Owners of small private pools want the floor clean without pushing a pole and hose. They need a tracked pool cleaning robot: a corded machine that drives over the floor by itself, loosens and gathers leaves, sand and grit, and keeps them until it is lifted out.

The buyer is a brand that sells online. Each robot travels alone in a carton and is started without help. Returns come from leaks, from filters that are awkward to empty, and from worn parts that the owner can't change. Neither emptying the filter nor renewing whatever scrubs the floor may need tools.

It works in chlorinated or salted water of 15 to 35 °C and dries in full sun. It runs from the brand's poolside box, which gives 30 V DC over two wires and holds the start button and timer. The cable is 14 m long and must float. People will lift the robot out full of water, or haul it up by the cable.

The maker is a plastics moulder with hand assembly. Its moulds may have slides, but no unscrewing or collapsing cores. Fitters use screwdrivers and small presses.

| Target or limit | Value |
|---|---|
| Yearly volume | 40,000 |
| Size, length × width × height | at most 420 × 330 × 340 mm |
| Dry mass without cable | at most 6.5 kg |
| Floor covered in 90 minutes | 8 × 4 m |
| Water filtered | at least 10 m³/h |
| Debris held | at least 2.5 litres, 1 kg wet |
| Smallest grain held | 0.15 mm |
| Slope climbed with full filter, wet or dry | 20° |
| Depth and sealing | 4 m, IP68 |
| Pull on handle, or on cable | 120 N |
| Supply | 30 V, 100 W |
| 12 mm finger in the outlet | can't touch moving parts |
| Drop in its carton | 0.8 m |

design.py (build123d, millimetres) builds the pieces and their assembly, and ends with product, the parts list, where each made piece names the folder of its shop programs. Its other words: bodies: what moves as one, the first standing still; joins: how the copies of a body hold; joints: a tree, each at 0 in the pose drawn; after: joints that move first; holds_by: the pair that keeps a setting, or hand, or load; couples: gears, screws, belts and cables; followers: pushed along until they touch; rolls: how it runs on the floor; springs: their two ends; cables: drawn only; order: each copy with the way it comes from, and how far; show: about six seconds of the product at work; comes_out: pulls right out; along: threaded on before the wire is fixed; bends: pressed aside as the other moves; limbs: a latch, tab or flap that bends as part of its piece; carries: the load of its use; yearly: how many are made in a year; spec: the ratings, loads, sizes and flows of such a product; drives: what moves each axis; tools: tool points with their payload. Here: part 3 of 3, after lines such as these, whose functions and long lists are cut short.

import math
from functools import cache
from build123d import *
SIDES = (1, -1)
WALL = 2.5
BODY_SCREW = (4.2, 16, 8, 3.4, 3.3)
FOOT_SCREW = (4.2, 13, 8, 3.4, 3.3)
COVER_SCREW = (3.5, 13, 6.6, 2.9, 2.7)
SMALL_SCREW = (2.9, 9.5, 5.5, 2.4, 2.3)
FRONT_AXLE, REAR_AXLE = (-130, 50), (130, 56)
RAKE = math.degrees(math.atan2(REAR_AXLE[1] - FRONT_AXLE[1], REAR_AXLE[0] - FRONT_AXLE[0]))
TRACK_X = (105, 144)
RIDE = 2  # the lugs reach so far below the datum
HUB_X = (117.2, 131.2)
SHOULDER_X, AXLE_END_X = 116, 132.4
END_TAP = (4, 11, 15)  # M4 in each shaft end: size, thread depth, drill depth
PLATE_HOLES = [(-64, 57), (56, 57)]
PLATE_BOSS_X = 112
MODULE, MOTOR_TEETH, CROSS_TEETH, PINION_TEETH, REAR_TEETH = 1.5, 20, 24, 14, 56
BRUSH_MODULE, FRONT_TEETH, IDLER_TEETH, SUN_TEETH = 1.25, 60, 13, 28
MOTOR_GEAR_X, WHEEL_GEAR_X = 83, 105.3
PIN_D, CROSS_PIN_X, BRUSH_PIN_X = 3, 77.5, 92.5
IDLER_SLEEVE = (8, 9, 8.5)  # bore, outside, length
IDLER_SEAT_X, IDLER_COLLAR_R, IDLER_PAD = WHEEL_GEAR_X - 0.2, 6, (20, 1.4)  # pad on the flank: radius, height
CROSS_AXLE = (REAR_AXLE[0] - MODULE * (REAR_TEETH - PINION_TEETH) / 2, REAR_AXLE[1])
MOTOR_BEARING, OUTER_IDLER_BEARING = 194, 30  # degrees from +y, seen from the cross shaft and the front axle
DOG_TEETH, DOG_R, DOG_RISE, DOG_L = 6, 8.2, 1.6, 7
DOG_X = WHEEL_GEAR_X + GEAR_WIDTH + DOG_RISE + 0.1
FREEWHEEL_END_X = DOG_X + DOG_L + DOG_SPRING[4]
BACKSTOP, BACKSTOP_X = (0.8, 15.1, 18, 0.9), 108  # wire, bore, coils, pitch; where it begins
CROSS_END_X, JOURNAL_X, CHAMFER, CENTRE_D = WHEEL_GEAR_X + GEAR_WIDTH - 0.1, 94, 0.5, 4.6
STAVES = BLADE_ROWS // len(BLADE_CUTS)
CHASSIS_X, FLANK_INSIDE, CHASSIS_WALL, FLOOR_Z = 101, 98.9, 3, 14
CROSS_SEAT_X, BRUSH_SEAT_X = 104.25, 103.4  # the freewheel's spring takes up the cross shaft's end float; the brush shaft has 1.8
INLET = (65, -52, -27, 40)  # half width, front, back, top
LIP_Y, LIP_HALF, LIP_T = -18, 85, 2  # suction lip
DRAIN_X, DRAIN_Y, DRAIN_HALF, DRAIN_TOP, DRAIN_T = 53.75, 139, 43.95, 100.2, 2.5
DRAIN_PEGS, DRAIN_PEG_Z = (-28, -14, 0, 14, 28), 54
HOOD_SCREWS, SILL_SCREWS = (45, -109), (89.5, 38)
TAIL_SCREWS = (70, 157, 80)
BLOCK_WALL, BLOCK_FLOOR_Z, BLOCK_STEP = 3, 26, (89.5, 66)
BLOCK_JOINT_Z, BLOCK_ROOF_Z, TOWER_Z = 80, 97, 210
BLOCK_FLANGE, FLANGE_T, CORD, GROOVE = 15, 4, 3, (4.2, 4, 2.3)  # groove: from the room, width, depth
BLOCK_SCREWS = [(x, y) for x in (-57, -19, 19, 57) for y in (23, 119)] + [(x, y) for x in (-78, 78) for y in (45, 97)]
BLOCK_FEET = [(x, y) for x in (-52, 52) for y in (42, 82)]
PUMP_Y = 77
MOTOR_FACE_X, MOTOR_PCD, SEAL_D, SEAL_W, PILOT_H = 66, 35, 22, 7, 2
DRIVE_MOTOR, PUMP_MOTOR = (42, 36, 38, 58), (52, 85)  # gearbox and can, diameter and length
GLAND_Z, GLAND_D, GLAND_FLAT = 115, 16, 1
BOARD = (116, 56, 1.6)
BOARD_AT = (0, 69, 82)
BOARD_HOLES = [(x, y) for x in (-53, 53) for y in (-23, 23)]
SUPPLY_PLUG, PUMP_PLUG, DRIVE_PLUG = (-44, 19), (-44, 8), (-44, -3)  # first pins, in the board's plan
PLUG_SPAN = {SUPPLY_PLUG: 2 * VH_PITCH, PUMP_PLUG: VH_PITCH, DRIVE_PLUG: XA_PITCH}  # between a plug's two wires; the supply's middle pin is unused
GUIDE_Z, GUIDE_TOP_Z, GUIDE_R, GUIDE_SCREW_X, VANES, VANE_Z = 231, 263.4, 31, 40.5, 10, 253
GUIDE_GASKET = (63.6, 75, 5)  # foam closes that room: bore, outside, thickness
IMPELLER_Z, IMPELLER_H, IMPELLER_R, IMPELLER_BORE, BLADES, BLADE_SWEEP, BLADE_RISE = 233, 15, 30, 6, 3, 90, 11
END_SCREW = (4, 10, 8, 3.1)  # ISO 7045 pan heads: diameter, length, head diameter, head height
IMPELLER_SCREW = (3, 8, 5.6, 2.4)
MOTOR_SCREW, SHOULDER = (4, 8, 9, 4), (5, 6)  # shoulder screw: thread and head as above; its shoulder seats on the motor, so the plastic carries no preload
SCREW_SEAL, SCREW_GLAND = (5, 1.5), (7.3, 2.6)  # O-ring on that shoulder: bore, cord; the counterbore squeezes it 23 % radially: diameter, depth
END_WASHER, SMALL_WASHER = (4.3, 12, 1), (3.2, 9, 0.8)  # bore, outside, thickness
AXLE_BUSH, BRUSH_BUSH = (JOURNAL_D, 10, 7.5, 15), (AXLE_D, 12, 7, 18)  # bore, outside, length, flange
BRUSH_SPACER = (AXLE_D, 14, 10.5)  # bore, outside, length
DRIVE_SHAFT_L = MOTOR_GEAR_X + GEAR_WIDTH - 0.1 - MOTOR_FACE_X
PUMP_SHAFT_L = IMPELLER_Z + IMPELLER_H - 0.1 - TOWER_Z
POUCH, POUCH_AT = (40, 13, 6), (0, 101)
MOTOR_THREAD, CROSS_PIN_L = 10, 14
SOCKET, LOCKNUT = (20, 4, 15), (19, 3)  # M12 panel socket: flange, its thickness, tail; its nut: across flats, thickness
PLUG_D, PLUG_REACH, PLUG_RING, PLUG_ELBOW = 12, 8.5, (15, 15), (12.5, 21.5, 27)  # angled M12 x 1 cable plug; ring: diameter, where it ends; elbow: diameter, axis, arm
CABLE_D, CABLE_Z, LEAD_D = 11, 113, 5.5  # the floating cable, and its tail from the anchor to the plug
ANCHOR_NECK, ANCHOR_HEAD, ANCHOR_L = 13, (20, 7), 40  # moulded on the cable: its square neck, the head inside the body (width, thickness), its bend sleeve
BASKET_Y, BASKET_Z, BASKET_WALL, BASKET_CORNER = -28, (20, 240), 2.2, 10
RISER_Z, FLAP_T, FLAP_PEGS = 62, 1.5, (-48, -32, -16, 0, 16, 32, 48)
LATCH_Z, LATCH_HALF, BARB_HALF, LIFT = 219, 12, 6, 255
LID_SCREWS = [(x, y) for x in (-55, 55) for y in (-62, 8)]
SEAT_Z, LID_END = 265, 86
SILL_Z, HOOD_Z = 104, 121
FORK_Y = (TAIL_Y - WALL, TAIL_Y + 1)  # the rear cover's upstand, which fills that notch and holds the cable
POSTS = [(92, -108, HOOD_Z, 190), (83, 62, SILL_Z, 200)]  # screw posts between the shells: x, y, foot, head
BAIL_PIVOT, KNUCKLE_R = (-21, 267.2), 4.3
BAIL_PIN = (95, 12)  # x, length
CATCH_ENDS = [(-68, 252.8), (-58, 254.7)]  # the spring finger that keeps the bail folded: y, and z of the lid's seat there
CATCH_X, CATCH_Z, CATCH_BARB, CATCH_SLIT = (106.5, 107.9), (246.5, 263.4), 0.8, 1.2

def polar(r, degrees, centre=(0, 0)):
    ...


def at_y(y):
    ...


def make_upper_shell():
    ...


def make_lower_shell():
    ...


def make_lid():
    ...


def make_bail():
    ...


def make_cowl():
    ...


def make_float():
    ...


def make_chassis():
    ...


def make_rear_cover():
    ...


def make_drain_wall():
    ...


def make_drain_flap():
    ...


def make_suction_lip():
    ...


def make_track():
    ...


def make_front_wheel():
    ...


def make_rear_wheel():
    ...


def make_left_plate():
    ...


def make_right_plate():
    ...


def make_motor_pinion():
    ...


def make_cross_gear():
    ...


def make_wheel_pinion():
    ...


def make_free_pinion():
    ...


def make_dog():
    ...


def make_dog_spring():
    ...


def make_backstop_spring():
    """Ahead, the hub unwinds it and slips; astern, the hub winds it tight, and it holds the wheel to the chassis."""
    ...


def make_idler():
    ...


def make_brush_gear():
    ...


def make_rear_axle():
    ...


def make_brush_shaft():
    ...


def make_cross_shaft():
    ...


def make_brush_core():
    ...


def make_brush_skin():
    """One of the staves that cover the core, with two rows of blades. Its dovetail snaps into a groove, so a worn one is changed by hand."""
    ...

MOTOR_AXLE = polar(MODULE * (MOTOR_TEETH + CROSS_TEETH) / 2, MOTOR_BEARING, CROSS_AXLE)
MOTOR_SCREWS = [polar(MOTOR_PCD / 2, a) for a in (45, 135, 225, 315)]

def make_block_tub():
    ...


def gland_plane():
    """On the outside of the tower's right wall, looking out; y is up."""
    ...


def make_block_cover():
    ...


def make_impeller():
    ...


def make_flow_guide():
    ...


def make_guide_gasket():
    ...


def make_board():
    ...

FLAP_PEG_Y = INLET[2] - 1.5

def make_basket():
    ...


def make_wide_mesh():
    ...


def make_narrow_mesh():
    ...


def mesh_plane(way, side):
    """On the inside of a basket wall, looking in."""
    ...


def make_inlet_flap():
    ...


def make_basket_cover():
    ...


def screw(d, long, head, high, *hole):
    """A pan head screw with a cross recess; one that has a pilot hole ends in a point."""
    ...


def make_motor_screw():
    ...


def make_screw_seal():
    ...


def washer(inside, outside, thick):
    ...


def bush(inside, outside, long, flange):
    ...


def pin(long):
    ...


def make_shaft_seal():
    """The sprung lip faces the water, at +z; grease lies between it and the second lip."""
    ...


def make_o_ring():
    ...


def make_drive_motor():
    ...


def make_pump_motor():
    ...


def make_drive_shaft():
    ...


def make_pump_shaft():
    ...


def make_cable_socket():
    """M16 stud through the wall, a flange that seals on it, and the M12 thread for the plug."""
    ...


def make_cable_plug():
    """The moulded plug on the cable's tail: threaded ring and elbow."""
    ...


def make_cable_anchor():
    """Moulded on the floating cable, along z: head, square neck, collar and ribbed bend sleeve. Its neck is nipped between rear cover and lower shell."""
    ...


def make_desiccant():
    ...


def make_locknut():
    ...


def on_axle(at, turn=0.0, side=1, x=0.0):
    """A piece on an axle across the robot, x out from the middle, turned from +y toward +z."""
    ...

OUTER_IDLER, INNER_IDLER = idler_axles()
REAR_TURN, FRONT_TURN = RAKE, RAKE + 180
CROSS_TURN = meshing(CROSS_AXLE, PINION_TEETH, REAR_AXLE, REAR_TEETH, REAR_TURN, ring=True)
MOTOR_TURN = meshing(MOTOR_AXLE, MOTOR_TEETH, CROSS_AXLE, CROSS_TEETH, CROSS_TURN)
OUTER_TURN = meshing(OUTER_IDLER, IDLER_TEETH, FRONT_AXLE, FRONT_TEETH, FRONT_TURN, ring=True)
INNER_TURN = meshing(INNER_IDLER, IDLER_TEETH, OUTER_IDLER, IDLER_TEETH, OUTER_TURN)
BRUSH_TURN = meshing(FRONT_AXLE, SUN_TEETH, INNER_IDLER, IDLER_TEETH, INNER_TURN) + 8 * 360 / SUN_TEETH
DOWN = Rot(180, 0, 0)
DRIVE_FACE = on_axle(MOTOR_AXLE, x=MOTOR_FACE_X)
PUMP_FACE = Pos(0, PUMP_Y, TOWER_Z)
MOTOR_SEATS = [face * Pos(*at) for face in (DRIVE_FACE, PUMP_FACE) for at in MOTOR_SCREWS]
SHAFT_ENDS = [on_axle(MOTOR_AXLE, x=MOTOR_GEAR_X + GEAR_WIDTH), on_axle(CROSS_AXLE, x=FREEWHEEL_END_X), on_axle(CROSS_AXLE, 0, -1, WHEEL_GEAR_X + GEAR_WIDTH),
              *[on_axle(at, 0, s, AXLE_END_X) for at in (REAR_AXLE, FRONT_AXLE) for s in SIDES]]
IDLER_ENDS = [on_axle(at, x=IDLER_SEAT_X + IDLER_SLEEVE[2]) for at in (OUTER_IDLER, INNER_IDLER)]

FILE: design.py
IMPELLER_TOP = Pos(0, PUMP_Y, IMPELLER_Z + IMPELLER_H)
DRAIN_FACES = [Plane((s * DRAIN_X, DRAIN_Y - DRAIN_T / 2, 0), x_dir=(-1, 0, 0), z_dir=(0, 1, 0)).location for s in SIDES]
STAVE_TURNS = [BRUSH_TURN + k * 360 / STAVES for k in range(STAVES)]
ANCHOR_FACE = Plane((0, FORK_Y[0], CABLE_Z), x_dir=(-1, 0, 0), z_dir=(0, 1, 0))
ACROSS_SHAFT = Rot(0, 90, 0) * Pos(0, 0, -CROSS_PIN_L / 2)

if __name__ == "__main__":
    track, front_wheel, rear_wheel, core, foam = make_track(), make_front_wheel(), make_rear_wheel(), make_brush_core(), make_float()
    stave, idler, wide_mesh, narrow_mesh, seal = make_brush_skin(), make_idler(), make_wide_mesh(), make_narrow_mesh(), make_shaft_seal()
    wall, drain_flap, motor_screw, screw_seal = make_drain_wall(), make_drain_flap(), make_motor_screw(), make_screw_seal()
    axle_bush, brush_bush, cross_pin, bail_pin = bush(*AXLE_BUSH), bush(*BRUSH_BUSH), pin(CROSS_PIN_L), pin(BAIL_PIN[1])
    body_screw, foot_screw, cover_screw, small_screw, machine_screw = (screw(*size) for size in (BODY_SCREW, FOOT_SCREW, COVER_SCREW, SMALL_SCREW, END_SCREW))
    end_washer, small_washer = washer(*END_WASHER), washer(*SMALL_WASHER)
    assembly = Compound(children=[
        make_chassis(),  # Chassis-1
        make_rear_cover(),  # Rear cover-1
        make_lower_shell(),  # Lower shell-1
        make_upper_shell(),  # Upper shell-1
        make_cowl(),  # Cowl-1
        make_lid(),  # Lid-1
        make_bail(),  # Bail-1
        *[on_axle(BAIL_PIVOT, 0, s, BAIL_PIN[0]) * bail_pin for s in SIDES],  # Bail pin
        *[Pos(POSTS[1][0] * s, POSTS[1][1]) * foam for s in SIDES],  # Float
        make_basket(),  # Basket-1
        make_basket_cover(),  # Basket cover-1
        *[mesh_plane(0, s).location * wide_mesh for s in SIDES],  # Wide mesh
        *[mesh_plane(1, s).location * narrow_mesh for s in SIDES],  # Narrow mesh
        Pos(0, 0, RISER_Z) * make_inlet_flap(),  # Inlet flap-1
        *[face * wall for face in DRAIN_FACES],  # Drain wall
        *[face * Pos(0, 0, DRAIN_T) * drain_flap for face in DRAIN_FACES],  # Drain flap
        at_y(LIP_Y + LIP_T / 2).location * make_suction_lip(),  # Suction lip-1
        *[on_axle(FRONT_AXLE, RAKE, s, TRACK_X[0]) * track for s in SIDES],  # Track
        *[on_axle(FRONT_AXLE, FRONT_TURN, s) * front_wheel for s in SIDES],  # Front wheel
        *[on_axle(REAR_AXLE, REAR_TURN, s) * rear_wheel for s in SIDES],  # Rear wheel
        make_left_plate(),  # Left side plate-1
        make_right_plate(),  # Right side plate-1
        on_axle(REAR_AXLE) * make_rear_axle(),  # Rear axle-1
        on_axle(CROSS_AXLE, CROSS_TURN) * make_cross_shaft(),  # Cross shaft-1
        on_axle(CROSS_AXLE, CROSS_TURN) * make_cross_gear(),  # Cross gear-1
        on_axle(CROSS_AXLE, CROSS_TURN, -1) * make_wheel_pinion(),  # Wheel pinion-1
        on_axle(CROSS_AXLE, CROSS_TURN) * make_free_pinion(),  # Free pinion-1
        on_axle(CROSS_AXLE, CROSS_TURN) * make_dog(),  # Dog-1
        on_axle(CROSS_AXLE, x=DOG_X + DOG_L) * make_dog_spring(),  # Dog spring-1
        on_axle(REAR_AXLE, x=BACKSTOP_X) * make_backstop_spring(),  # Backstop spring-1
        on_axle(MOTOR_AXLE, MOTOR_TURN) * make_motor_pinion(),  # Motor pinion-1
        *[on_axle(at, turn) * idler for at, turn in ((OUTER_IDLER, OUTER_TURN), (INNER_IDLER, INNER_TURN))],  # Idler
        *[on_axle(at, x=IDLER_SEAT_X) * washer(*IDLER_SLEEVE) for at in (OUTER_IDLER, INNER_IDLER)],  # Idler sleeve
        on_axle(FRONT_AXLE, BRUSH_TURN) * make_brush_gear(),  # Brush gear-1
        on_axle(FRONT_AXLE, 0, -1, WHEEL_GEAR_X) * washer(*BRUSH_SPACER),  # Brush spacer-1
        on_axle(FRONT_AXLE, BRUSH_TURN) * make_brush_shaft(),  # Brush shaft-1
        *[on_axle(FRONT_AXLE, BRUSH_TURN, s) * core for s in SIDES],  # Brush core
        *[on_axle(FRONT_AXLE, turn) * stave for turn in STAVE_TURNS],  # Brush skin
        on_axle(CROSS_AXLE, CROSS_TURN, 1, CROSS_PIN_X) * ACROSS_SHAFT * cross_pin,  # Cross pin-1
        *[on_axle(FRONT_AXLE, BRUSH_TURN, s, BRUSH_PIN_X) * ACROSS_SHAFT * cross_pin for s in SIDES],  # Cross pin
        *[on_axle(at, 0, s, x) * way * axle_bush for at in (REAR_AXLE, FRONT_AXLE) for s in SIDES for x, way in zip(HUB_X, (DOWN, Pos()))],  # Bush
        *[on_axle(CROSS_AXLE, 0, s, CROSS_SEAT_X) * axle_bush for s in SIDES],  # Bush
        *[on_axle(FRONT_AXLE, 0, s, BRUSH_SEAT_X) * brush_bush for s in SIDES],  # Brush bush
        make_block_tub(),  # Block tub-1
        make_block_cover(),  # Block cover-1
        Pos(0, 0, BLOCK_JOINT_Z - GROOVE[2] + CORD / 2) * make_o_ring(),  # Block seal-1
        DRIVE_FACE * make_drive_motor(),  # Drive motor-1
        DRIVE_FACE * Rot(0, 0, MOTOR_TURN) * make_drive_shaft(),  # Drive motor shaft-1
        PUMP_FACE * make_pump_motor(),  # Pump motor-1
        PUMP_FACE * make_pump_shaft(),  # Pump motor shaft-1
        *[face * Pos(0, 0, PILOT_H + 0.2) * seal for face in (DRIVE_FACE, PUMP_FACE)],  # Shaft seal
        Pos(*BOARD_AT) * Pos(0, 0, BOARD[2]) * DOWN * make_board(),  # Board-1
        Pos(*POUCH_AT, BLOCK_STEP[1]) * make_desiccant(),  # Desiccant-1
        gland_plane().location * make_cable_socket(),  # Cable socket-1
        gland_plane().location * make_cable_plug(),  # Cable plug-1
        ANCHOR_FACE.location * make_cable_anchor(),  # Cable anchor-1
        gland_plane().location * Pos(0, 0, -BLOCK_WALL - LOCKNUT[1]) * make_locknut(),  # Locknut-1
        Pos(0, PUMP_Y, IMPELLER_Z) * make_impeller(),  # Impeller-1
        Pos(0, PUMP_Y) * make_flow_guide(),  # Flow guide-1
        Pos(0, PUMP_Y, SEAT_Z - WALL - GUIDE_GASKET[2]) * make_guide_gasket(),  # Guide gasket-1
        *[at * Pos(0, 0, SHOULDER[1] - SCREW_GLAND[1] + SCREW_SEAL[1] / 2) * screw_seal for at in MOTOR_SEATS],  # Screw seal
        *[at * motor_screw for at in MOTOR_SEATS],  # Motor screw
        *[at * end_washer for at in SHAFT_ENDS + IDLER_ENDS],  # End washer
        *[at * Pos(0, 0, END_WASHER[2]) * machine_screw for at in SHAFT_ENDS],  # End screw
        IMPELLER_TOP * small_washer,  # Small washer-1
        IMPELLER_TOP * Pos(0, 0, SMALL_WASHER[2]) * screw(*IMPELLER_SCREW),  # Impeller screw-1
        *[at * Pos(0, 0, END_WASHER[2]) * foot_screw for at in IDLER_ENDS],  # Idler screw
        *[Pos(*BOARD_AT) * Pos(*at) * DOWN * small_screw for at in BOARD_HOLES],  # Board screw
        *[Pos(*at, BLOCK_JOINT_Z + FLANGE_T) * cover_screw for at in BLOCK_SCREWS],  # Block screw
        *[Pos(s * GUIDE_SCREW_X, PUMP_Y, GUIDE_Z + WALL - 0.1) * cover_screw for s in SIDES],  # Guide screw
        *[Pos(*at, BASKET_Z[1]) * DOWN * cover_screw for at in LID_SCREWS],  # Lid screw
        *[on_axle(at, 0, s, PLATE_BOSS_X + 2.2) * cover_screw for s in SIDES for at in PLATE_HOLES],  # Plate screw
        *[Pos(*at, FLOOR_Z - CHASSIS_WALL) * DOWN * foot_screw for at in BLOCK_FEET],  # Foot screw
        *[Pos(s * TAIL_SCREWS[0], TAIL_SCREWS[1], TAIL_SCREWS[2] - WALL) * DOWN * foot_screw for s in SIDES],  # Tail screw
        *[Pos(s * x, y, z + WALL) * body_screw for (x, y), z in ((HOOD_SCREWS, HOOD_Z), (SILL_SCREWS, SILL_Z)) for s in SIDES],  # Sill screw
        *[Pos(s * x, y, head + WALL) * body_screw for x, y, _, head in POSTS for s in SIDES],  # Shell screw
    ])
    assembly.locate(Pos(0, 0, RIDE))


# ---------------------------------------------------------------- the product

def copies(name, *numbers):
    """copies("Pin", 3) are Pin-1 to Pin-3; copies("Pin", 2, 3) are Pin-2 and Pin-3."""
    return [f"{name}-{k}" for k in range(numbers[0] if len(numbers) > 1 else 1, numbers[-1] + 1)]


def made(folder, material, finish, **more):
    return {"folder": folder, "material": material, "finish": finish, **more}


def bought(name, material, finish, grams, **more):
    return {"bought": name, "material": material, "finish": finish, "grams": grams, **more}


def tapping(size):
    return {"bought": f"TAPPING {size[0]}x{size[1]}", "material": "stainless steel 316", "finish": "stainless steel"}


def pan_head(size):
    return {"bought": f"ISO7045 M{size[0]}x{size[1]} with nylon locking patch", "material": "stainless steel 316", "finish": "stainless steel"}


def tapped(d, pitch, z0, z1, at=(0, 0), male=False):
    return {"male": male, "d": d, "pitch": pitch, "from": [*at, z0], "to": [*at, z1]}


def end_taps(*ends):
    return [tapped(END_TAP[0], 0.7, s * end, s * (end - END_TAP[1])) for s, end in zip(SIDES, ends)]


def riding(x, y, z):
    """A point of the body, with its height above the floor."""
    return [x, y, z + RIDE]


def hinge(name, at, x=0):
    return {"name": name, "type": "hinge", "on": "frame", "moves": name, "at": riding(x, *at), "axis": [1, 0, 0]}


def put(names, way=None, travel=None, **more):
    return {"put": [names] if isinstance(names, str) else names, **({"from": way, "travel": travel} if way else {}), **more}


def lead(finish, *points, d=1.8):
    return {"d": d, "finish": finish, "through": [["frame", riding(*at), list(way)] for at, way in points]}


BLUE, BLACK, GREY, WHITE = "#2c4f86 plastic", "#151515 plastic", "#a2a6a4 plastic", "#e8e6df plastic"
UP, UNDER, AHEAD, BEHIND = [0, 0, 1], [0, 0, -1], [0, -1, 0], [0, 1, 0]
LEFT, RIGHT = [1, 0, 0], [-1, 0, 0]
OUT = {1: LEFT, 2: RIGHT}  # the two copies of a pair
DRIVE_UNIT = "planetary gear motor 42 mm, 30 V, 20 W, 160 rpm, 1.2 N m, 1 A, stainless shaft"
CABLE_SOCKET = "circular connector M12 A, 3 pins, panel, front mount, 4 A, stainless, IP68, O-ring under its flange"
PUMP_UNIT = "brushed DC pump motor 52 mm, 30 V, 50 W, 2800 rpm, 0.17 N m, 2.2 A, two ball bearings 608, stainless shaft"
FACE_THREADS = [tapped(MOTOR_SCREW[0], 0.7, 0, -MOTOR_THREAD, at) for at in MOTOR_SCREWS]
RING_RATIO = PINION_TEETH / REAR_TEETH
PUMP_BACK_Z = TOWER_Z - PUMP_MOTOR[1] - 5
DRIVE_BACK_X = MOTOR_FACE_X - DRIVE_MOTOR[1] - DRIVE_MOTOR[3] - 5
WIRES = ("red plastic", "black plastic")
TERMINAL = 12.3  # each motor's two tags stand so far from its axis


def plug_pin(plug, k):
    """The board hangs in the cover with its parts and plugs toward the tub."""
    return BOARD_AT[0] + plug[0] + k * PLUG_SPAN[plug], BOARD_AT[1] - plug[1], BOARD_AT[2]


def round_board(plug, k):
    """A wire's way from its plug, under the board's end and up through the gap there."""
    x, y, z = plug_pin(plug, k)
    gap = -BOARD[0] / 2 - 2.5 - 2.2 * k
    return [((x, y, z), UNDER), ((x, y, z - 16), UNDER), ((gap, y + 3, z - 16), UP), ((gap, y + 3, z + 2), UP), ((gap + 22, y + 8, z + 8 + 2.2 * k), (1, 0.4, 0))]


def service_coil(k):
    """Some 190 mm of the drive motor's lead lie coiled behind it, so that the cover can lie beside the tub while J3 is plugged."""
    return [((*polar(12.5 - 2.2 * k, 90 * q, (-50, MOTOR_AXLE[0])), 54 - 2 * q), (*polar(1, 90 * q + 90), -0.1)) for q in range(1, 12 + k)]


def on_gland(*at):
    return tuple(gland_plane().from_local_coords(at))


# Travel: 160 rpm x 20/24 x 14/56 = 33 rpm at the rear wheels, 0.2 m/s; the brush turns 84 rpm. A 30 degree slope with a full basket asks 0.5 N m of the drive, out of water.
# Steering: ahead, the dog drives the left pinion and both tracks run; the backstop slips with 0.3 N at the track. Astern the backstop locks the left wheel (9 coils on each side, 0.5 N m
#   at the slip of the track, 125 MPa in the wire) and the dog ratchets: the right track swings the robot round at about 20 degrees a second. The controller backs off each wall for a varied time,
#   and stops the pump while it does, because the jet pushes ahead as hard as one track pulls astern.
# Pump: 44 mm of pitch at 2800 rpm, less slip, gives 11 m3/h. It draws from the closed hull, which the inlet feeds through 530 cm2 of mesh and a basket of 3 l.
# Flooded, roller and all, the robot weighs 8 N, and its buoyancy acts above its mass.
# Supply: 30 V, 3.3 A from the poolside box, whose button and timer cut it, by the floating cable (2 x 1 mm2), its anchor and its M12 plug to J1, fuse F1 and the 5 V regulator U1 (20 mA).
# Pump motor: 2.2 A from J2, switched by Q1, which chops it at 2.5 A as it starts, with diode D1 across the motor; its current is read at shunt R1; low current means that the impeller has left the water.
# Drive motor: 0.3 A under water and 0.55 A dry from J3, limited to 0.67 A to spare the gears, reversed by the H-bridge U3; its current, read at shunt R2, shows a jam.
# Plugs, latched and all unlike: J1 takes a VHR-3N housing wired on ways 1 and 3 (10 A), J2 a VHR-2N (10 A), J3 an XAP-02V-1 on AWG 22 leads (3 A).
# Walls: the tracks slip before the current rises, so the three-axis accelerometer U4 (3.3 V from U5) reports the knock, the rising nose and a fall on the back.
product = {
    "name": "Tracked pool cleaning robot",
    "yearly": 40000,
    "pieces": {
        "Chassis": made("chassis", "PP", BLACK),
        "Rear cover": made("rear_cover", "PP", BLACK),
        "Lower shell": made("lower_shell", "ASA", BLUE),
        "Upper shell": made("upper_shell", "ASA", BLUE),
        "Cowl": made("cowl", "ASA", BLUE),
        "Lid": made("lid", "ASA", BLUE),
        "Bail": made("bail", "ASA", BLUE),
        "Float": made("float", "foam", "white foam"),
        "Basket": made("basket", "PP", "#3a3d40 plastic", set=True),
        "Basket cover": made("basket_cover", "PP", "#3a3d40 plastic"),
        "Wide mesh": made("wide_mesh", "fabric", "white fabric"),
        "Narrow mesh": made("narrow_mesh", "fabric", "white fabric"),
        "Inlet flap": made("inlet_flap", "rubber EPDM", "black rubber"),
        "Drain wall": made("drain_wall", "PP", BLACK, set=True),
        "Drain flap": made("drain_flap", "rubber EPDM", "black rubber"),
        "Suction lip": made("suction_lip", "rubber EPDM", "black rubber"),
        "Track": made("track", "rubber EPDM", "black rubber"),
        "Front wheel": made("front_wheel", "acetal (POM)", "#3b3b39 plastic"),
        "Rear wheel": made("rear_wheel", "acetal (POM)", "#3b3b39 plastic"),
        "Left side plate": made("left_plate", "ASA", GREY),
        "Right side plate": made("right_plate", "ASA", GREY),
        "Rear axle": made("rear_axle", "stainless steel 316", "stainless steel", threads=end_taps(AXLE_END_X, AXLE_END_X)),
        "Cross shaft": made("cross_shaft", "stainless steel 316", "stainless steel", threads=end_taps(FREEWHEEL_END_X, CROSS_END_X)),
        "Brush shaft": made("brush_shaft", "stainless steel 316", "stainless steel", threads=end_taps(AXLE_END_X, AXLE_END_X)),
        "Cross gear": made("cross_gear", "acetal (POM)", WHITE),
        "Wheel pinion": made("wheel_pinion", "acetal (POM)", WHITE),
        "Free pinion": made("free_pinion", "acetal (POM)", WHITE),
        "Dog": made("dog", "PA6", WHITE),
        "Dog spring": made("dog_spring", "stainless steel 304", "stainless steel"),
        "Backstop spring": made("backstop_spring", "stainless spring steel 301", "stainless steel", flexible=True),
        "Motor pinion": made("motor_pinion", "acetal (POM)", WHITE),
        "Idler": made("idler", "acetal (POM)", WHITE),
        "Brush gear": made("brush_gear", "acetal (POM)", WHITE),
        "Brush core": made("brush_core", "PP", BLACK),
        "Brush skin": made("brush_skin", "TPE", "#747c7c rubber"),
        "Block tub": made("block_tub", "PP-GF30", BLACK),
        "Block cover": made("block_cover", "PP-GF30", BLACK),
        "Impeller": made("impeller", "PA6-GF30", "#d9cfa0 plastic"),
        "Flow guide": made("flow_guide", "PP", "#8d887e plastic"),
        "Guide gasket": made("guide_gasket", "foam", "black foam"),
        "Board": made("board", "FR4", "green"),
        "Drive motor": bought(DRIVE_UNIT, "steel and zinc", "zinc steel", 540, threads=FACE_THREADS),
        "Drive motor shaft": bought(DRIVE_UNIT, "stainless steel 316", "stainless steel", 15, threads=[tapped(4, 0.7, DRIVE_SHAFT_L, DRIVE_SHAFT_L - 11)]),
        "Pump motor": bought(PUMP_UNIT, "zinc steel", "zinc steel", 780, threads=FACE_THREADS),
        "Pump motor shaft": bought(PUMP_UNIT, "stainless steel 316", "stainless steel", 20, threads=[tapped(3, 0.5, PUMP_SHAFT_L, PUMP_SHAFT_L - 11)]),
        "Shaft seal": bought("rotary shaft seal 8 x 22 x 7, type AS with two lips, packed with grease, nbr, stainless spring", "rubber NBR", "black rubber", 5),
        "Block seal": bought("O-ring 133 x 3, NBR 70", "rubber NBR", "black rubber", 4),
        "Screw seal": bought("O-ring 5 x 1.5, EPDM 70", "rubber EPDM", "black rubber", 0.04),
        "Cable socket": bought(CABLE_SOCKET, "stainless steel 316", "stainless steel", 20,
                               threads=[tapped(GLAND_D, 1.5, 0, -SOCKET[2], male=True), tapped(PLUG_D, 1, SOCKET[1], SOCKET[1] - PLUG_REACH - 0.5)]),
        "Locknut": bought("gland locknut M16 x 1.5, 19 across flats, stainless", "stainless steel 316", "stainless steel", 2.8, threads=[tapped(GLAND_D, 1.5, 0, LOCKNUT[1])]),
        # its ring turns on the plug, and is drawn in one with it; the 14 m of cable aren't in its grams
        "Cable plug": bought("floating cable 2 x 1 mm2, 14 m, with moulded angled M12 A plug, 4 A, IP68", "TPU and stainless steel", "#9a9c98 plastic", 14,
                             threads=[tapped(PLUG_D, 1, SOCKET[1], SOCKET[1] - PLUG_REACH, male=True)]),
        "Cable anchor": bought("strain relief with bend sleeve, moulded on the floating cable, 300 N", "TPU", "#9a9c98 rubber", 7),
        "Bush": bought("flanged plain bush 8 x 10 x 7.5, flange 15, plastic", "filled pa6 with solid lubricant", "dark grey plastic", 0.45),
        "Brush bush": bought("flanged plain bush 10 x 12 x 7, flange 18, plastic", "filled pa6 with solid lubricant", "dark grey plastic", 0.56),
        "Idler sleeve": bought("spacer sleeve 9 x 8 x 8.5, stainless", "stainless steel 316", "stainless steel", 0.9),
        "Brush spacer": bought("spacer sleeve 14 x 10 x 10.5, acetal", "acetal (POM)", WHITE, 1.1),
        "Desiccant": bought("silica gel pouch 2 g", "non-woven fabric", "white fabric", 2),
        "Cross pin": bought("slotted spring pin ISO 8752 3 x 14, stainless A4", "stainless steel 316", "stainless steel", 0.6),
        "Bail pin": bought("coiled spring pin ISO 8751 3 x 12, light duty, for plastics, stainless A4", "stainless steel 316", "stainless steel", 0.3),
        "End washer": bought("large washer ISO7093 M4, 12 x 1, stainless A4", "stainless steel 316", "stainless steel", 0.8),
        "Small washer": bought("large washer ISO7093 M3, 9 x 0.8, stainless A4", "stainless steel 316", "stainless steel", 0.35),
        "Motor screw": bought("shoulder screw 5 x 6, M4, stainless A4, with nylon locking patch", "stainless steel 316", "stainless steel", 3.4,
                              threads=[tapped(MOTOR_SCREW[0], 0.7, -2, -MOTOR_SCREW[1], male=True)]),
        "End screw": pan_head(END_SCREW),
        "Impeller screw": pan_head(IMPELLER_SCREW),
        "Board screw": tapping(SMALL_SCREW),
        **{f"{name} screw": tapping(COVER_SCREW) for name in ("Block", "Guide", "Lid", "Plate")},
        **{f"{name} screw": tapping(FOOT_SCREW) for name in ("Foot", "Tail", "Idler")},
        **{f"{name} screw": tapping(BODY_SCREW) for name in ("Sill", "Shell")},
    },
    "bodies": {
        "frame": ["Chassis-1"],
        "drive": ["Drive motor shaft-1", "Motor pinion-1", "End washer-1", "End screw-1"],
        "cross shaft": ["Cross shaft-1", "Cross gear-1", "Cross pin-1", "Wheel pinion-1", "Dog spring-1", *copies("End washer", 2, 3), *copies("End screw", 2, 3)],
        "dog": ["Dog-1"],
        "left pinion": ["Free pinion-1"],
        "left rear wheel": ["Rear wheel-1", *copies("Bush", 1, 2)],
        "right rear wheel": ["Rear wheel-2", *copies("Bush", 3, 4)],
        "left front wheel": ["Front wheel-1", *copies("Bush", 5, 6)],
        "right front wheel": ["Front wheel-2", *copies("Bush", 7, 8)],
        "outer idler": ["Idler-1"],
        "inner idler": ["Idler-2"],
        "brush": ["Brush shaft-1", "Brush gear-1", "Brush spacer-1", *copies("Brush skin", STAVES), *copies("Brush core", 2), *copies("Cross pin", 2, 3),
                  *copies("End washer", 6, 7), *copies("End screw", 6, 7)],
        "impeller": ["Pump motor shaft-1", "Impeller-1", "Small washer-1", "Impeller screw-1"],
        "basket": ["Lid-1", "Basket-1", "Basket cover-1", "Inlet flap-1", *copies("Wide mesh", 2), *copies("Narrow mesh", 2), *copies("Lid screw", 4)],
        "bail": ["Bail-1", *copies("Bail pin", 2)],
    },
    "joins": [
        # bushes, axle and shaft seals are also shut in along their axes, by shoulders, gears, washers and the water's pressure
        *[[f"Bush-{k + 1}", f"{('Rear', 'Front')[k // 4]} wheel-{k // 2 % 2 + 1}", "press"] for k in range(8)],
        *[[name, "Chassis-1", "press"] for name in ("Rear axle-1", *copies("Bush", 9, 10), *copies("Brush bush", 2))],
        ["Backstop spring-1", "Chassis-1", "clamp"],
        ["Cross pin-1", "Cross shaft-1", "press"],
        *[[name, "Brush shaft-1", "press"] for name in copies("Cross pin", 2, 3)],
        *[[stave, core, "snap"] for stave in copies("Brush skin", STAVES) for core in copies("Brush core", 2)],
        ["Shaft seal-1", "Block tub-1", "press"],
        ["Shaft seal-2", "Block cover-1", "press"],
        *[[name, "Bail-1", "press"] for name in copies("Bail pin", 2)],
        *[[name, "Upper shell-1", "press"] for name in copies("Float", 2)],
        *[[name, "Basket-1", "weld"] for name in (*copies("Wide mesh", 2), *copies("Narrow mesh", 2))],  # the frame is melted into the weave
        ["Basket-1", "Inlet flap-1", "stake"],
        *[[f"Drain wall-{k}", f"Drain flap-{k}", "stake"] for k in OUT],
        ["Guide gasket-1", "Upper shell-1", "glue"],  # self-adhesive, closed cells
        ["Desiccant-1", "Block tub-1", "press"],
        ["Suction lip-1", "Chassis-1", "snap"],
        ["Basket cover-1", "Basket-1", "snap"],
        ["Cowl-1", "Upper shell-1", "snap"],
    ],
    "joints": [
        hinge("drive", MOTOR_AXLE, MOTOR_FACE_X),
        hinge("cross shaft", CROSS_AXLE),
        hinge("left pinion", CROSS_AXLE, WHEEL_GEAR_X),
        {"name": "dog", "type": "slide", "on": "cross shaft", "moves": "dog", "at": riding(DOG_X, *CROSS_AXLE), "axis": LEFT, "range": [0, DOG_RISE]},
        *[hinge(f"{side} {end} wheel", at, s * sum(HUB_X) / 2) for end, at in (("rear", REAR_AXLE), ("front", FRONT_AXLE)) for side, s in zip(("left", "right"), SIDES)],
        hinge("outer idler", OUTER_IDLER, WHEEL_GEAR_X),
        hinge("inner idler", INNER_IDLER, WHEEL_GEAR_X),
        hinge("brush", FRONT_AXLE),
        {"name": "impeller", "type": "hinge", "on": "frame", "moves": "impeller", "at": riding(0, PUMP_Y, TOWER_Z), "axis": UNDER},  # clockwise from above, its blades lift the water
        {"name": "basket", "type": "slide", "on": "frame", "moves": "basket", "at": riding(0, BASKET_Y, BASKET_Z[1]), "axis": UP, "range": [0, LIFT], "comes_out": True, "after": {"bail": 90},
         "holds_by": "hand"},
        # its catches hold it folded, where its hooks lock the lid; raised, it is held by hand
        {"name": "bail", "type": "hinge", "on": "basket", "moves": "bail", "at": riding(0, *BAIL_PIVOT), "axis": [-1, 0, 0], "range": [0, 97], "holds_by": ["Bail-1", "Upper shell-1"]},
    ],
    "couples": [
        {"follows": "cross shaft", "drive": "drive", "ratio": -MOTOR_TEETH / CROSS_TEETH, "between": ["Cross gear-1", "Motor pinion-1"]},
        # this holds ahead; astern the backstop holds the left wheel and its pinion, and the dog lifts against its spring and ratchets
        {"follows": "left pinion", "drive": "cross shaft", "ratio": 1, "between": ["Free pinion-1", "Dog-1"]},
        {"follows": "left rear wheel", "drive": "left pinion", "ratio": RING_RATIO, "between": ["Rear wheel-1", "Free pinion-1"]},
        {"follows": "right rear wheel", "drive": "cross shaft", "ratio": RING_RATIO, "between": ["Rear wheel-2", "Wheel pinion-1"]},
        *[{"follows": f"{side} front wheel", "drive": f"{side} rear wheel", "between": [f"Front wheel-{k}", f"Rear wheel-{k}"], "belt": f"Track-{k}"} for k, side in ((1, "left"), (2, "right"))],
        {"follows": "outer idler", "drive": "left front wheel", "ratio": FRONT_TEETH / IDLER_TEETH, "between": ["Idler-1", "Front wheel-1"]},
        {"follows": "inner idler", "drive": "outer idler", "ratio": -1, "between": ["Idler-2", "Idler-1"]},
        {"follows": "brush", "drive": "inner idler", "ratio": -IDLER_TEETH / SUN_TEETH, "between": ["Brush gear-1", "Idler-2"]},
    ],
    "drives": [
        # the gear motor could give 1.2 N m; the board's current limits hold it to 0.75, and the pump motor to 0.19
        {"joint": "drive", "by": ["Drive motor-1", "Drive motor shaft-1"], "rated": 0.6, "peak": 0.75, "speed": 160 * 6},
        {"joint": "impeller", "by": ["Pump motor-1", "Pump motor shaft-1"], "rated": 0.17, "peak": 0.19, "speed": 2800 * 6},
    ],
    "tools": [{"on": "Basket-1", "at": riding(0, BASKET_Y, RISER_Z), "payload_kg": 1}],
    # it rolls on the tracks round these wheels
    "rolls": {"along": AHEAD, "wheels": [["left rear wheel", "Rear wheel-1"], ["right rear wheel", "Rear wheel-2"]], "driven_by": "left rear wheel"},

    "limbs": [
        {"name": "inlet flap", "of": "Inlet flap-1", "box": [[-70, INLET[1] - 4, -1], [70, FLAP_PEG_Y - 4, 3]], "at": riding(0, FLAP_PEG_Y - 4, RISER_Z + FLAP_T), "axis": [-1, 0, 0], "range": [0, 70]},
        *[{"name": f"drain flap {k}", "of": f"Drain flap-{k}", "box": [[-40, 15, -1], [40, DRAIN_PEG_Z - 5, 3]],
           "at": riding(way[0] * DRAIN_X, DRAIN_Y + DRAIN_T / 2 + FLAP_T, DRAIN_PEG_Z - 5), "axis": [1, 0, 0], "range": [0, 12]} for k, way in OUT.items()],
        *[{"name": f"bail catch {k}", "of": "Bail-1", "box": [[x, CATCH_ENDS[0][0] - 0.5, CATCH_Z[0] - 1], [x + 4, CATCH_ENDS[1][0] + 0.5, CATCH_Z[1] - 0.5]],
           "at": riding(s * sum(CATCH_X) / 2, CATCH_ENDS[0][0], CATCH_Z[1]), "axis": [0, s, 0], "range": [0, 4]} for k, s in zip(OUT, SIDES) for x in [s * (CATCH_X[0] + 1) - 2]],
    ],
    "followers": [{"joint": f"bail catch {k}", "between": [f"bail catch {k}", "Upper shell-1"], "toward": -1} for k in OUT],
    "bends": [["Backstop spring-1", "Rear wheel-1"]],
    "springs": [{"copy": "Dog spring-1", "from": ["dog", riding(DOG_X + DOG_L, *CROSS_AXLE)], "to": ["cross shaft", riding(FREEWHEEL_END_X, *CROSS_AXLE)]}],
    "cables": [
        # the floating cable goes on to the poolside box
        lead("#9a9c98 rubber", ((0, FORK_Y[1] + 3, CABLE_Z), BEHIND), ((0, FORK_Y[0] + ANCHOR_L, CABLE_Z), BEHIND), ((-60, 207, 112), RIGHT), ((-185, 110, 100), (-0.5, -1, -0.1)),
             ((-221, -52, 91), (-0.2, -1, 0)), ((-231, -112, 88), (-0.1, -1, -0.1)), d=CABLE_D),
        # its tail lies slack from the anchor to the plug, so no pull reaches the sealed block
        lead("#9a9c98 rubber", ((0, FORK_Y[0] - ANCHOR_HEAD[1] / 2, 2 * CABLE_Z - SILL_Z - 0.3), UP), ((-20, 112.6, 158), (-1, 0, 1)), ((-54, 102, 172), (-1, -0.9, 0)),
             (on_gland(0, PLUG_ELBOW[2], PLUG_ELBOW[1]), UNDER), d=LEAD_D),
        *[lead(finish, *round_board(SUPPLY_PLUG, k), ((-23 - 2.2 * k, 70 + 2.2 * k, 104), (0, 0.5, 1)), (on_gland(2 - 4 * k, 0, -SOCKET[2]), RIGHT)) for k, finish in enumerate(WIRES)],
        *[lead(finish, *round_board(PUMP_PLUG, k), ((s * TERMINAL, PUMP_Y, PUMP_BACK_Z), UP)) for k, (finish, s) in enumerate(zip(WIRES, SIDES))],
        *[lead(finish, (plug_pin(DRIVE_PLUG, k), UNDER), *service_coil(k), ((DRIVE_BACK_X, MOTOR_AXLE[0] - s * TERMINAL, MOTOR_AXLE[1]), UP)) for k, (finish, s) in enumerate(zip(WIRES, SIDES))],
    ],
    "order": [
        put("Chassis-1"),
        put("Suction lip-1", UNDER, 15),
        *[put([f"Bush-{8 + k}", f"Brush bush-{k}"], way, 20) for k, way in OUT.items()],
        {"group": "block", "steps": [
            put("Block tub-1"),
            put(["Drive motor-1", "Drive motor shaft-1"], path=[[-27, 0, 0], [0, 0, 70]]),
            put(copies("Screw seal", 4), LEFT, 20),
            put(copies("Motor screw", 4), LEFT, 25),
            put("Shaft seal-1", LEFT, 30),
            *[put(name, LEFT, 20) for name in ("Motor pinion-1", "End washer-1", "End screw-1")],
            put("Desiccant-1", UP, 60),
            put("Block seal-1", UP, 10),
            {"group": "pump", "steps": [
                put("Block cover-1"),
                put(["Pump motor-1", "Pump motor shaft-1"], UNDER, 180),
                put(copies("Screw seal", 5, 8), UP, 40),
                put(copies("Motor screw", 5, 8), UP, 45),
                put("Shaft seal-2", UP, 45),
                put("Cable socket-1", list(gland_plane().z_dir), 30),
                put("Locknut-1", path=[list(gland_plane().z_dir * -13), [0, 0, -50]]),
                put("Board-1", UNDER, 20),
                put(copies("Board screw", 4), UNDER, 20),
            ]},
            put("@pump", UP, 20),
            put(copies("Block screw", len(BLOCK_SCREWS)), UP, 30),
            *[put(name, UP, 25) for name in ("Impeller-1", "Small washer-1", "Impeller screw-1")],
            put("Flow guide-1", UP, 30),
            put(copies("Guide screw", 2), UP, 50),
        ]},
        put("@block", UP, 120),
        put(copies("Foot screw", 4), UNDER, 20),
        put("Cross gear-1", path=[[0, *polar(35, MOTOR_BEARING - 180)], [0, 0, 70]]),
        put("Cross shaft-1", LEFT, 240),
        put("Cross pin-1", path=[[0, *polar(33, CROSS_TURN)], [0, 0, 70]]),
        put("Rear axle-1", LEFT, 270),  # its knurl goes in last, and the press tool stops on the left boss
        put("Backstop spring-1", LEFT, 30),  # it is twisted on, and the wheel goes into it turning ahead
        {"group": "roller", "steps": [put("Brush core-1"), put("Brush core-2", RIGHT, 20), *[put(f"Brush skin-{k}", [0, *polar(1, turn)], 15) for k, turn in enumerate(STAVE_TURNS, 1)]]},
        put("@roller", [0, -1, -1], 110),
        put("Brush shaft-1", LEFT, 260),
        put(copies("Cross pin", 2, 3), [0, *polar(1, BRUSH_TURN + 180)], 55),
        *[put(name, LEFT, 40) for name in ("Brush gear-1", copies("Idler sleeve", 2), "Idler-2", "Idler-1", copies("End washer", 8, 9), copies("Idler screw", 2))],
        put("Brush spacer-1", RIGHT, 40),
        *[put(name, LEFT, 35) for name in ("Free pinion-1", "Dog-1", "Dog spring-1", "End washer-2", "End screw-2")],
        *[put(name, RIGHT, 30) for name in ("Wheel pinion-1", "End washer-3", "End screw-3")],
        *[step for k, way in OUT.items() for step in (
            put(f"Track-{k}", way, 50),  # a fitter stretches it over the wheels after them
            *[step for end, first, ends in (("Rear", 2 * k - 1, 3 + k), ("Front", 2 * k + 3, 5 + k)) for step in (
                {"group": f"{end} wheel {k}", "steps": [put(f"{end} wheel-{k}"), put(f"Bush-{first}", OUT[3 - k], 25), put(f"Bush-{first + 1}", way, 25)]},
                put(f"@{end} wheel {k}", way, 50), put(f"End washer-{ends}", way, 20), put(f"End screw-{ends}", way, 25))],
            put(f"{('Left', 'Right')[k - 1]} side plate-1", way, 50),
            put(copies("Plate screw", 2 * k - 1, 2 * k), way, 50))],
        *[step for k in OUT for step in ({"group": f"drain {k}", "steps": [put(f"Drain wall-{k}"), put(f"Drain flap-{k}", BEHIND, 10)]}, put(f"@drain {k}", UP, 110))],
        put("Rear cover-1", path=[[0, 0, 25], [0, 170, 0]]),
        put(copies("Tail screw", 2), UNDER, 90),
        put("Cable anchor-1", path=[[0, 0, 25], [0, 80, 0]]),
        put("Lower shell-1", UP, 170),
        put(copies("Sill screw", 4), UP, 140),
        put("Cable plug-1", path=[list(gland_plane().z_dir * (PLUG_REACH + 0.5)), [0, 0, 190]]),
        {"group": "top", "steps": [put("Upper shell-1"), put("Guide gasket-1", UNDER, 170), put(copies("Float", 2), UNDER, 70), put("Cowl-1", UP, 35)]},
        put("@top", UP, 160),
        put(copies("Shell screw", 4), UP, 100),
        {"group": "filter", "steps": [
            put("Basket-1"),
            *[put(f"{name} mesh-{k + 1}", path=[list(mesh_plane(way, s).z_dir * 2), [0, 0, 200]]) for way, name in enumerate(("Wide", "Narrow")) for k, s in enumerate(SIDES)],
            put("Inlet flap-1", UP, 190),
            {"group": "lid", "steps": [
                put("Lid-1"),
                put("Bail-1", UP, 30),
                *[put(f"Bail pin-{k}", path=[[-12.5 * way[0], 0, 0], [0, 0, -30]]) for k, way in OUT.items()],
                put("Basket cover-1", UNDER, 30),
                put(copies("Lid screw", 4), UNDER, 30),
            ]},
            put("@lid", UP, 40),
        ]},
        put("@filter", UP, LIFT + 20),  # it goes in with the bail raised, and the bail is folded after
    ],
    "show": [
        {"move": {"impeller": 1440, "inlet flap": 60}, "seconds": 0.8, "steady": True},
        {"move": {"drive": -2176, "impeller": 7200}, "seconds": 3.2, "steady": True},
        {"move": {"bail": 90, "inlet flap": 0}, "seconds": 0.7},
        {"move": {"basket": LIFT}, "seconds": 1.3},
    ],
    "carries": [{"on": ["Basket-1"], "newtons": 10}],
    "spec": {"size": [290, 370, 300], "grams": 5500, "volts": 30, "watts": 100, "ip": 68,
             "loads": [{"on": "Upper shell-1", "newtons": 120, "way": UP, "at": riding(0, -160, 185)},  # lifted out by its handle, full of water
                       {"on": "Cable anchor-1", "newtons": 120, "way": BEHIND, "at": riding(0, FORK_Y[0], CABLE_Z)}],  # or hauled up by its cable
             "flows": [{"of": "water", "bar": 0.05, "in": riding(0, sum(INLET[1:3]) / 2, FLOOR_Z), "out": riding(0, PUMP_Y + 15, GUIDE_TOP_Z + 3), "open": {"inlet flap": 60}, "bore": 8}]},
}
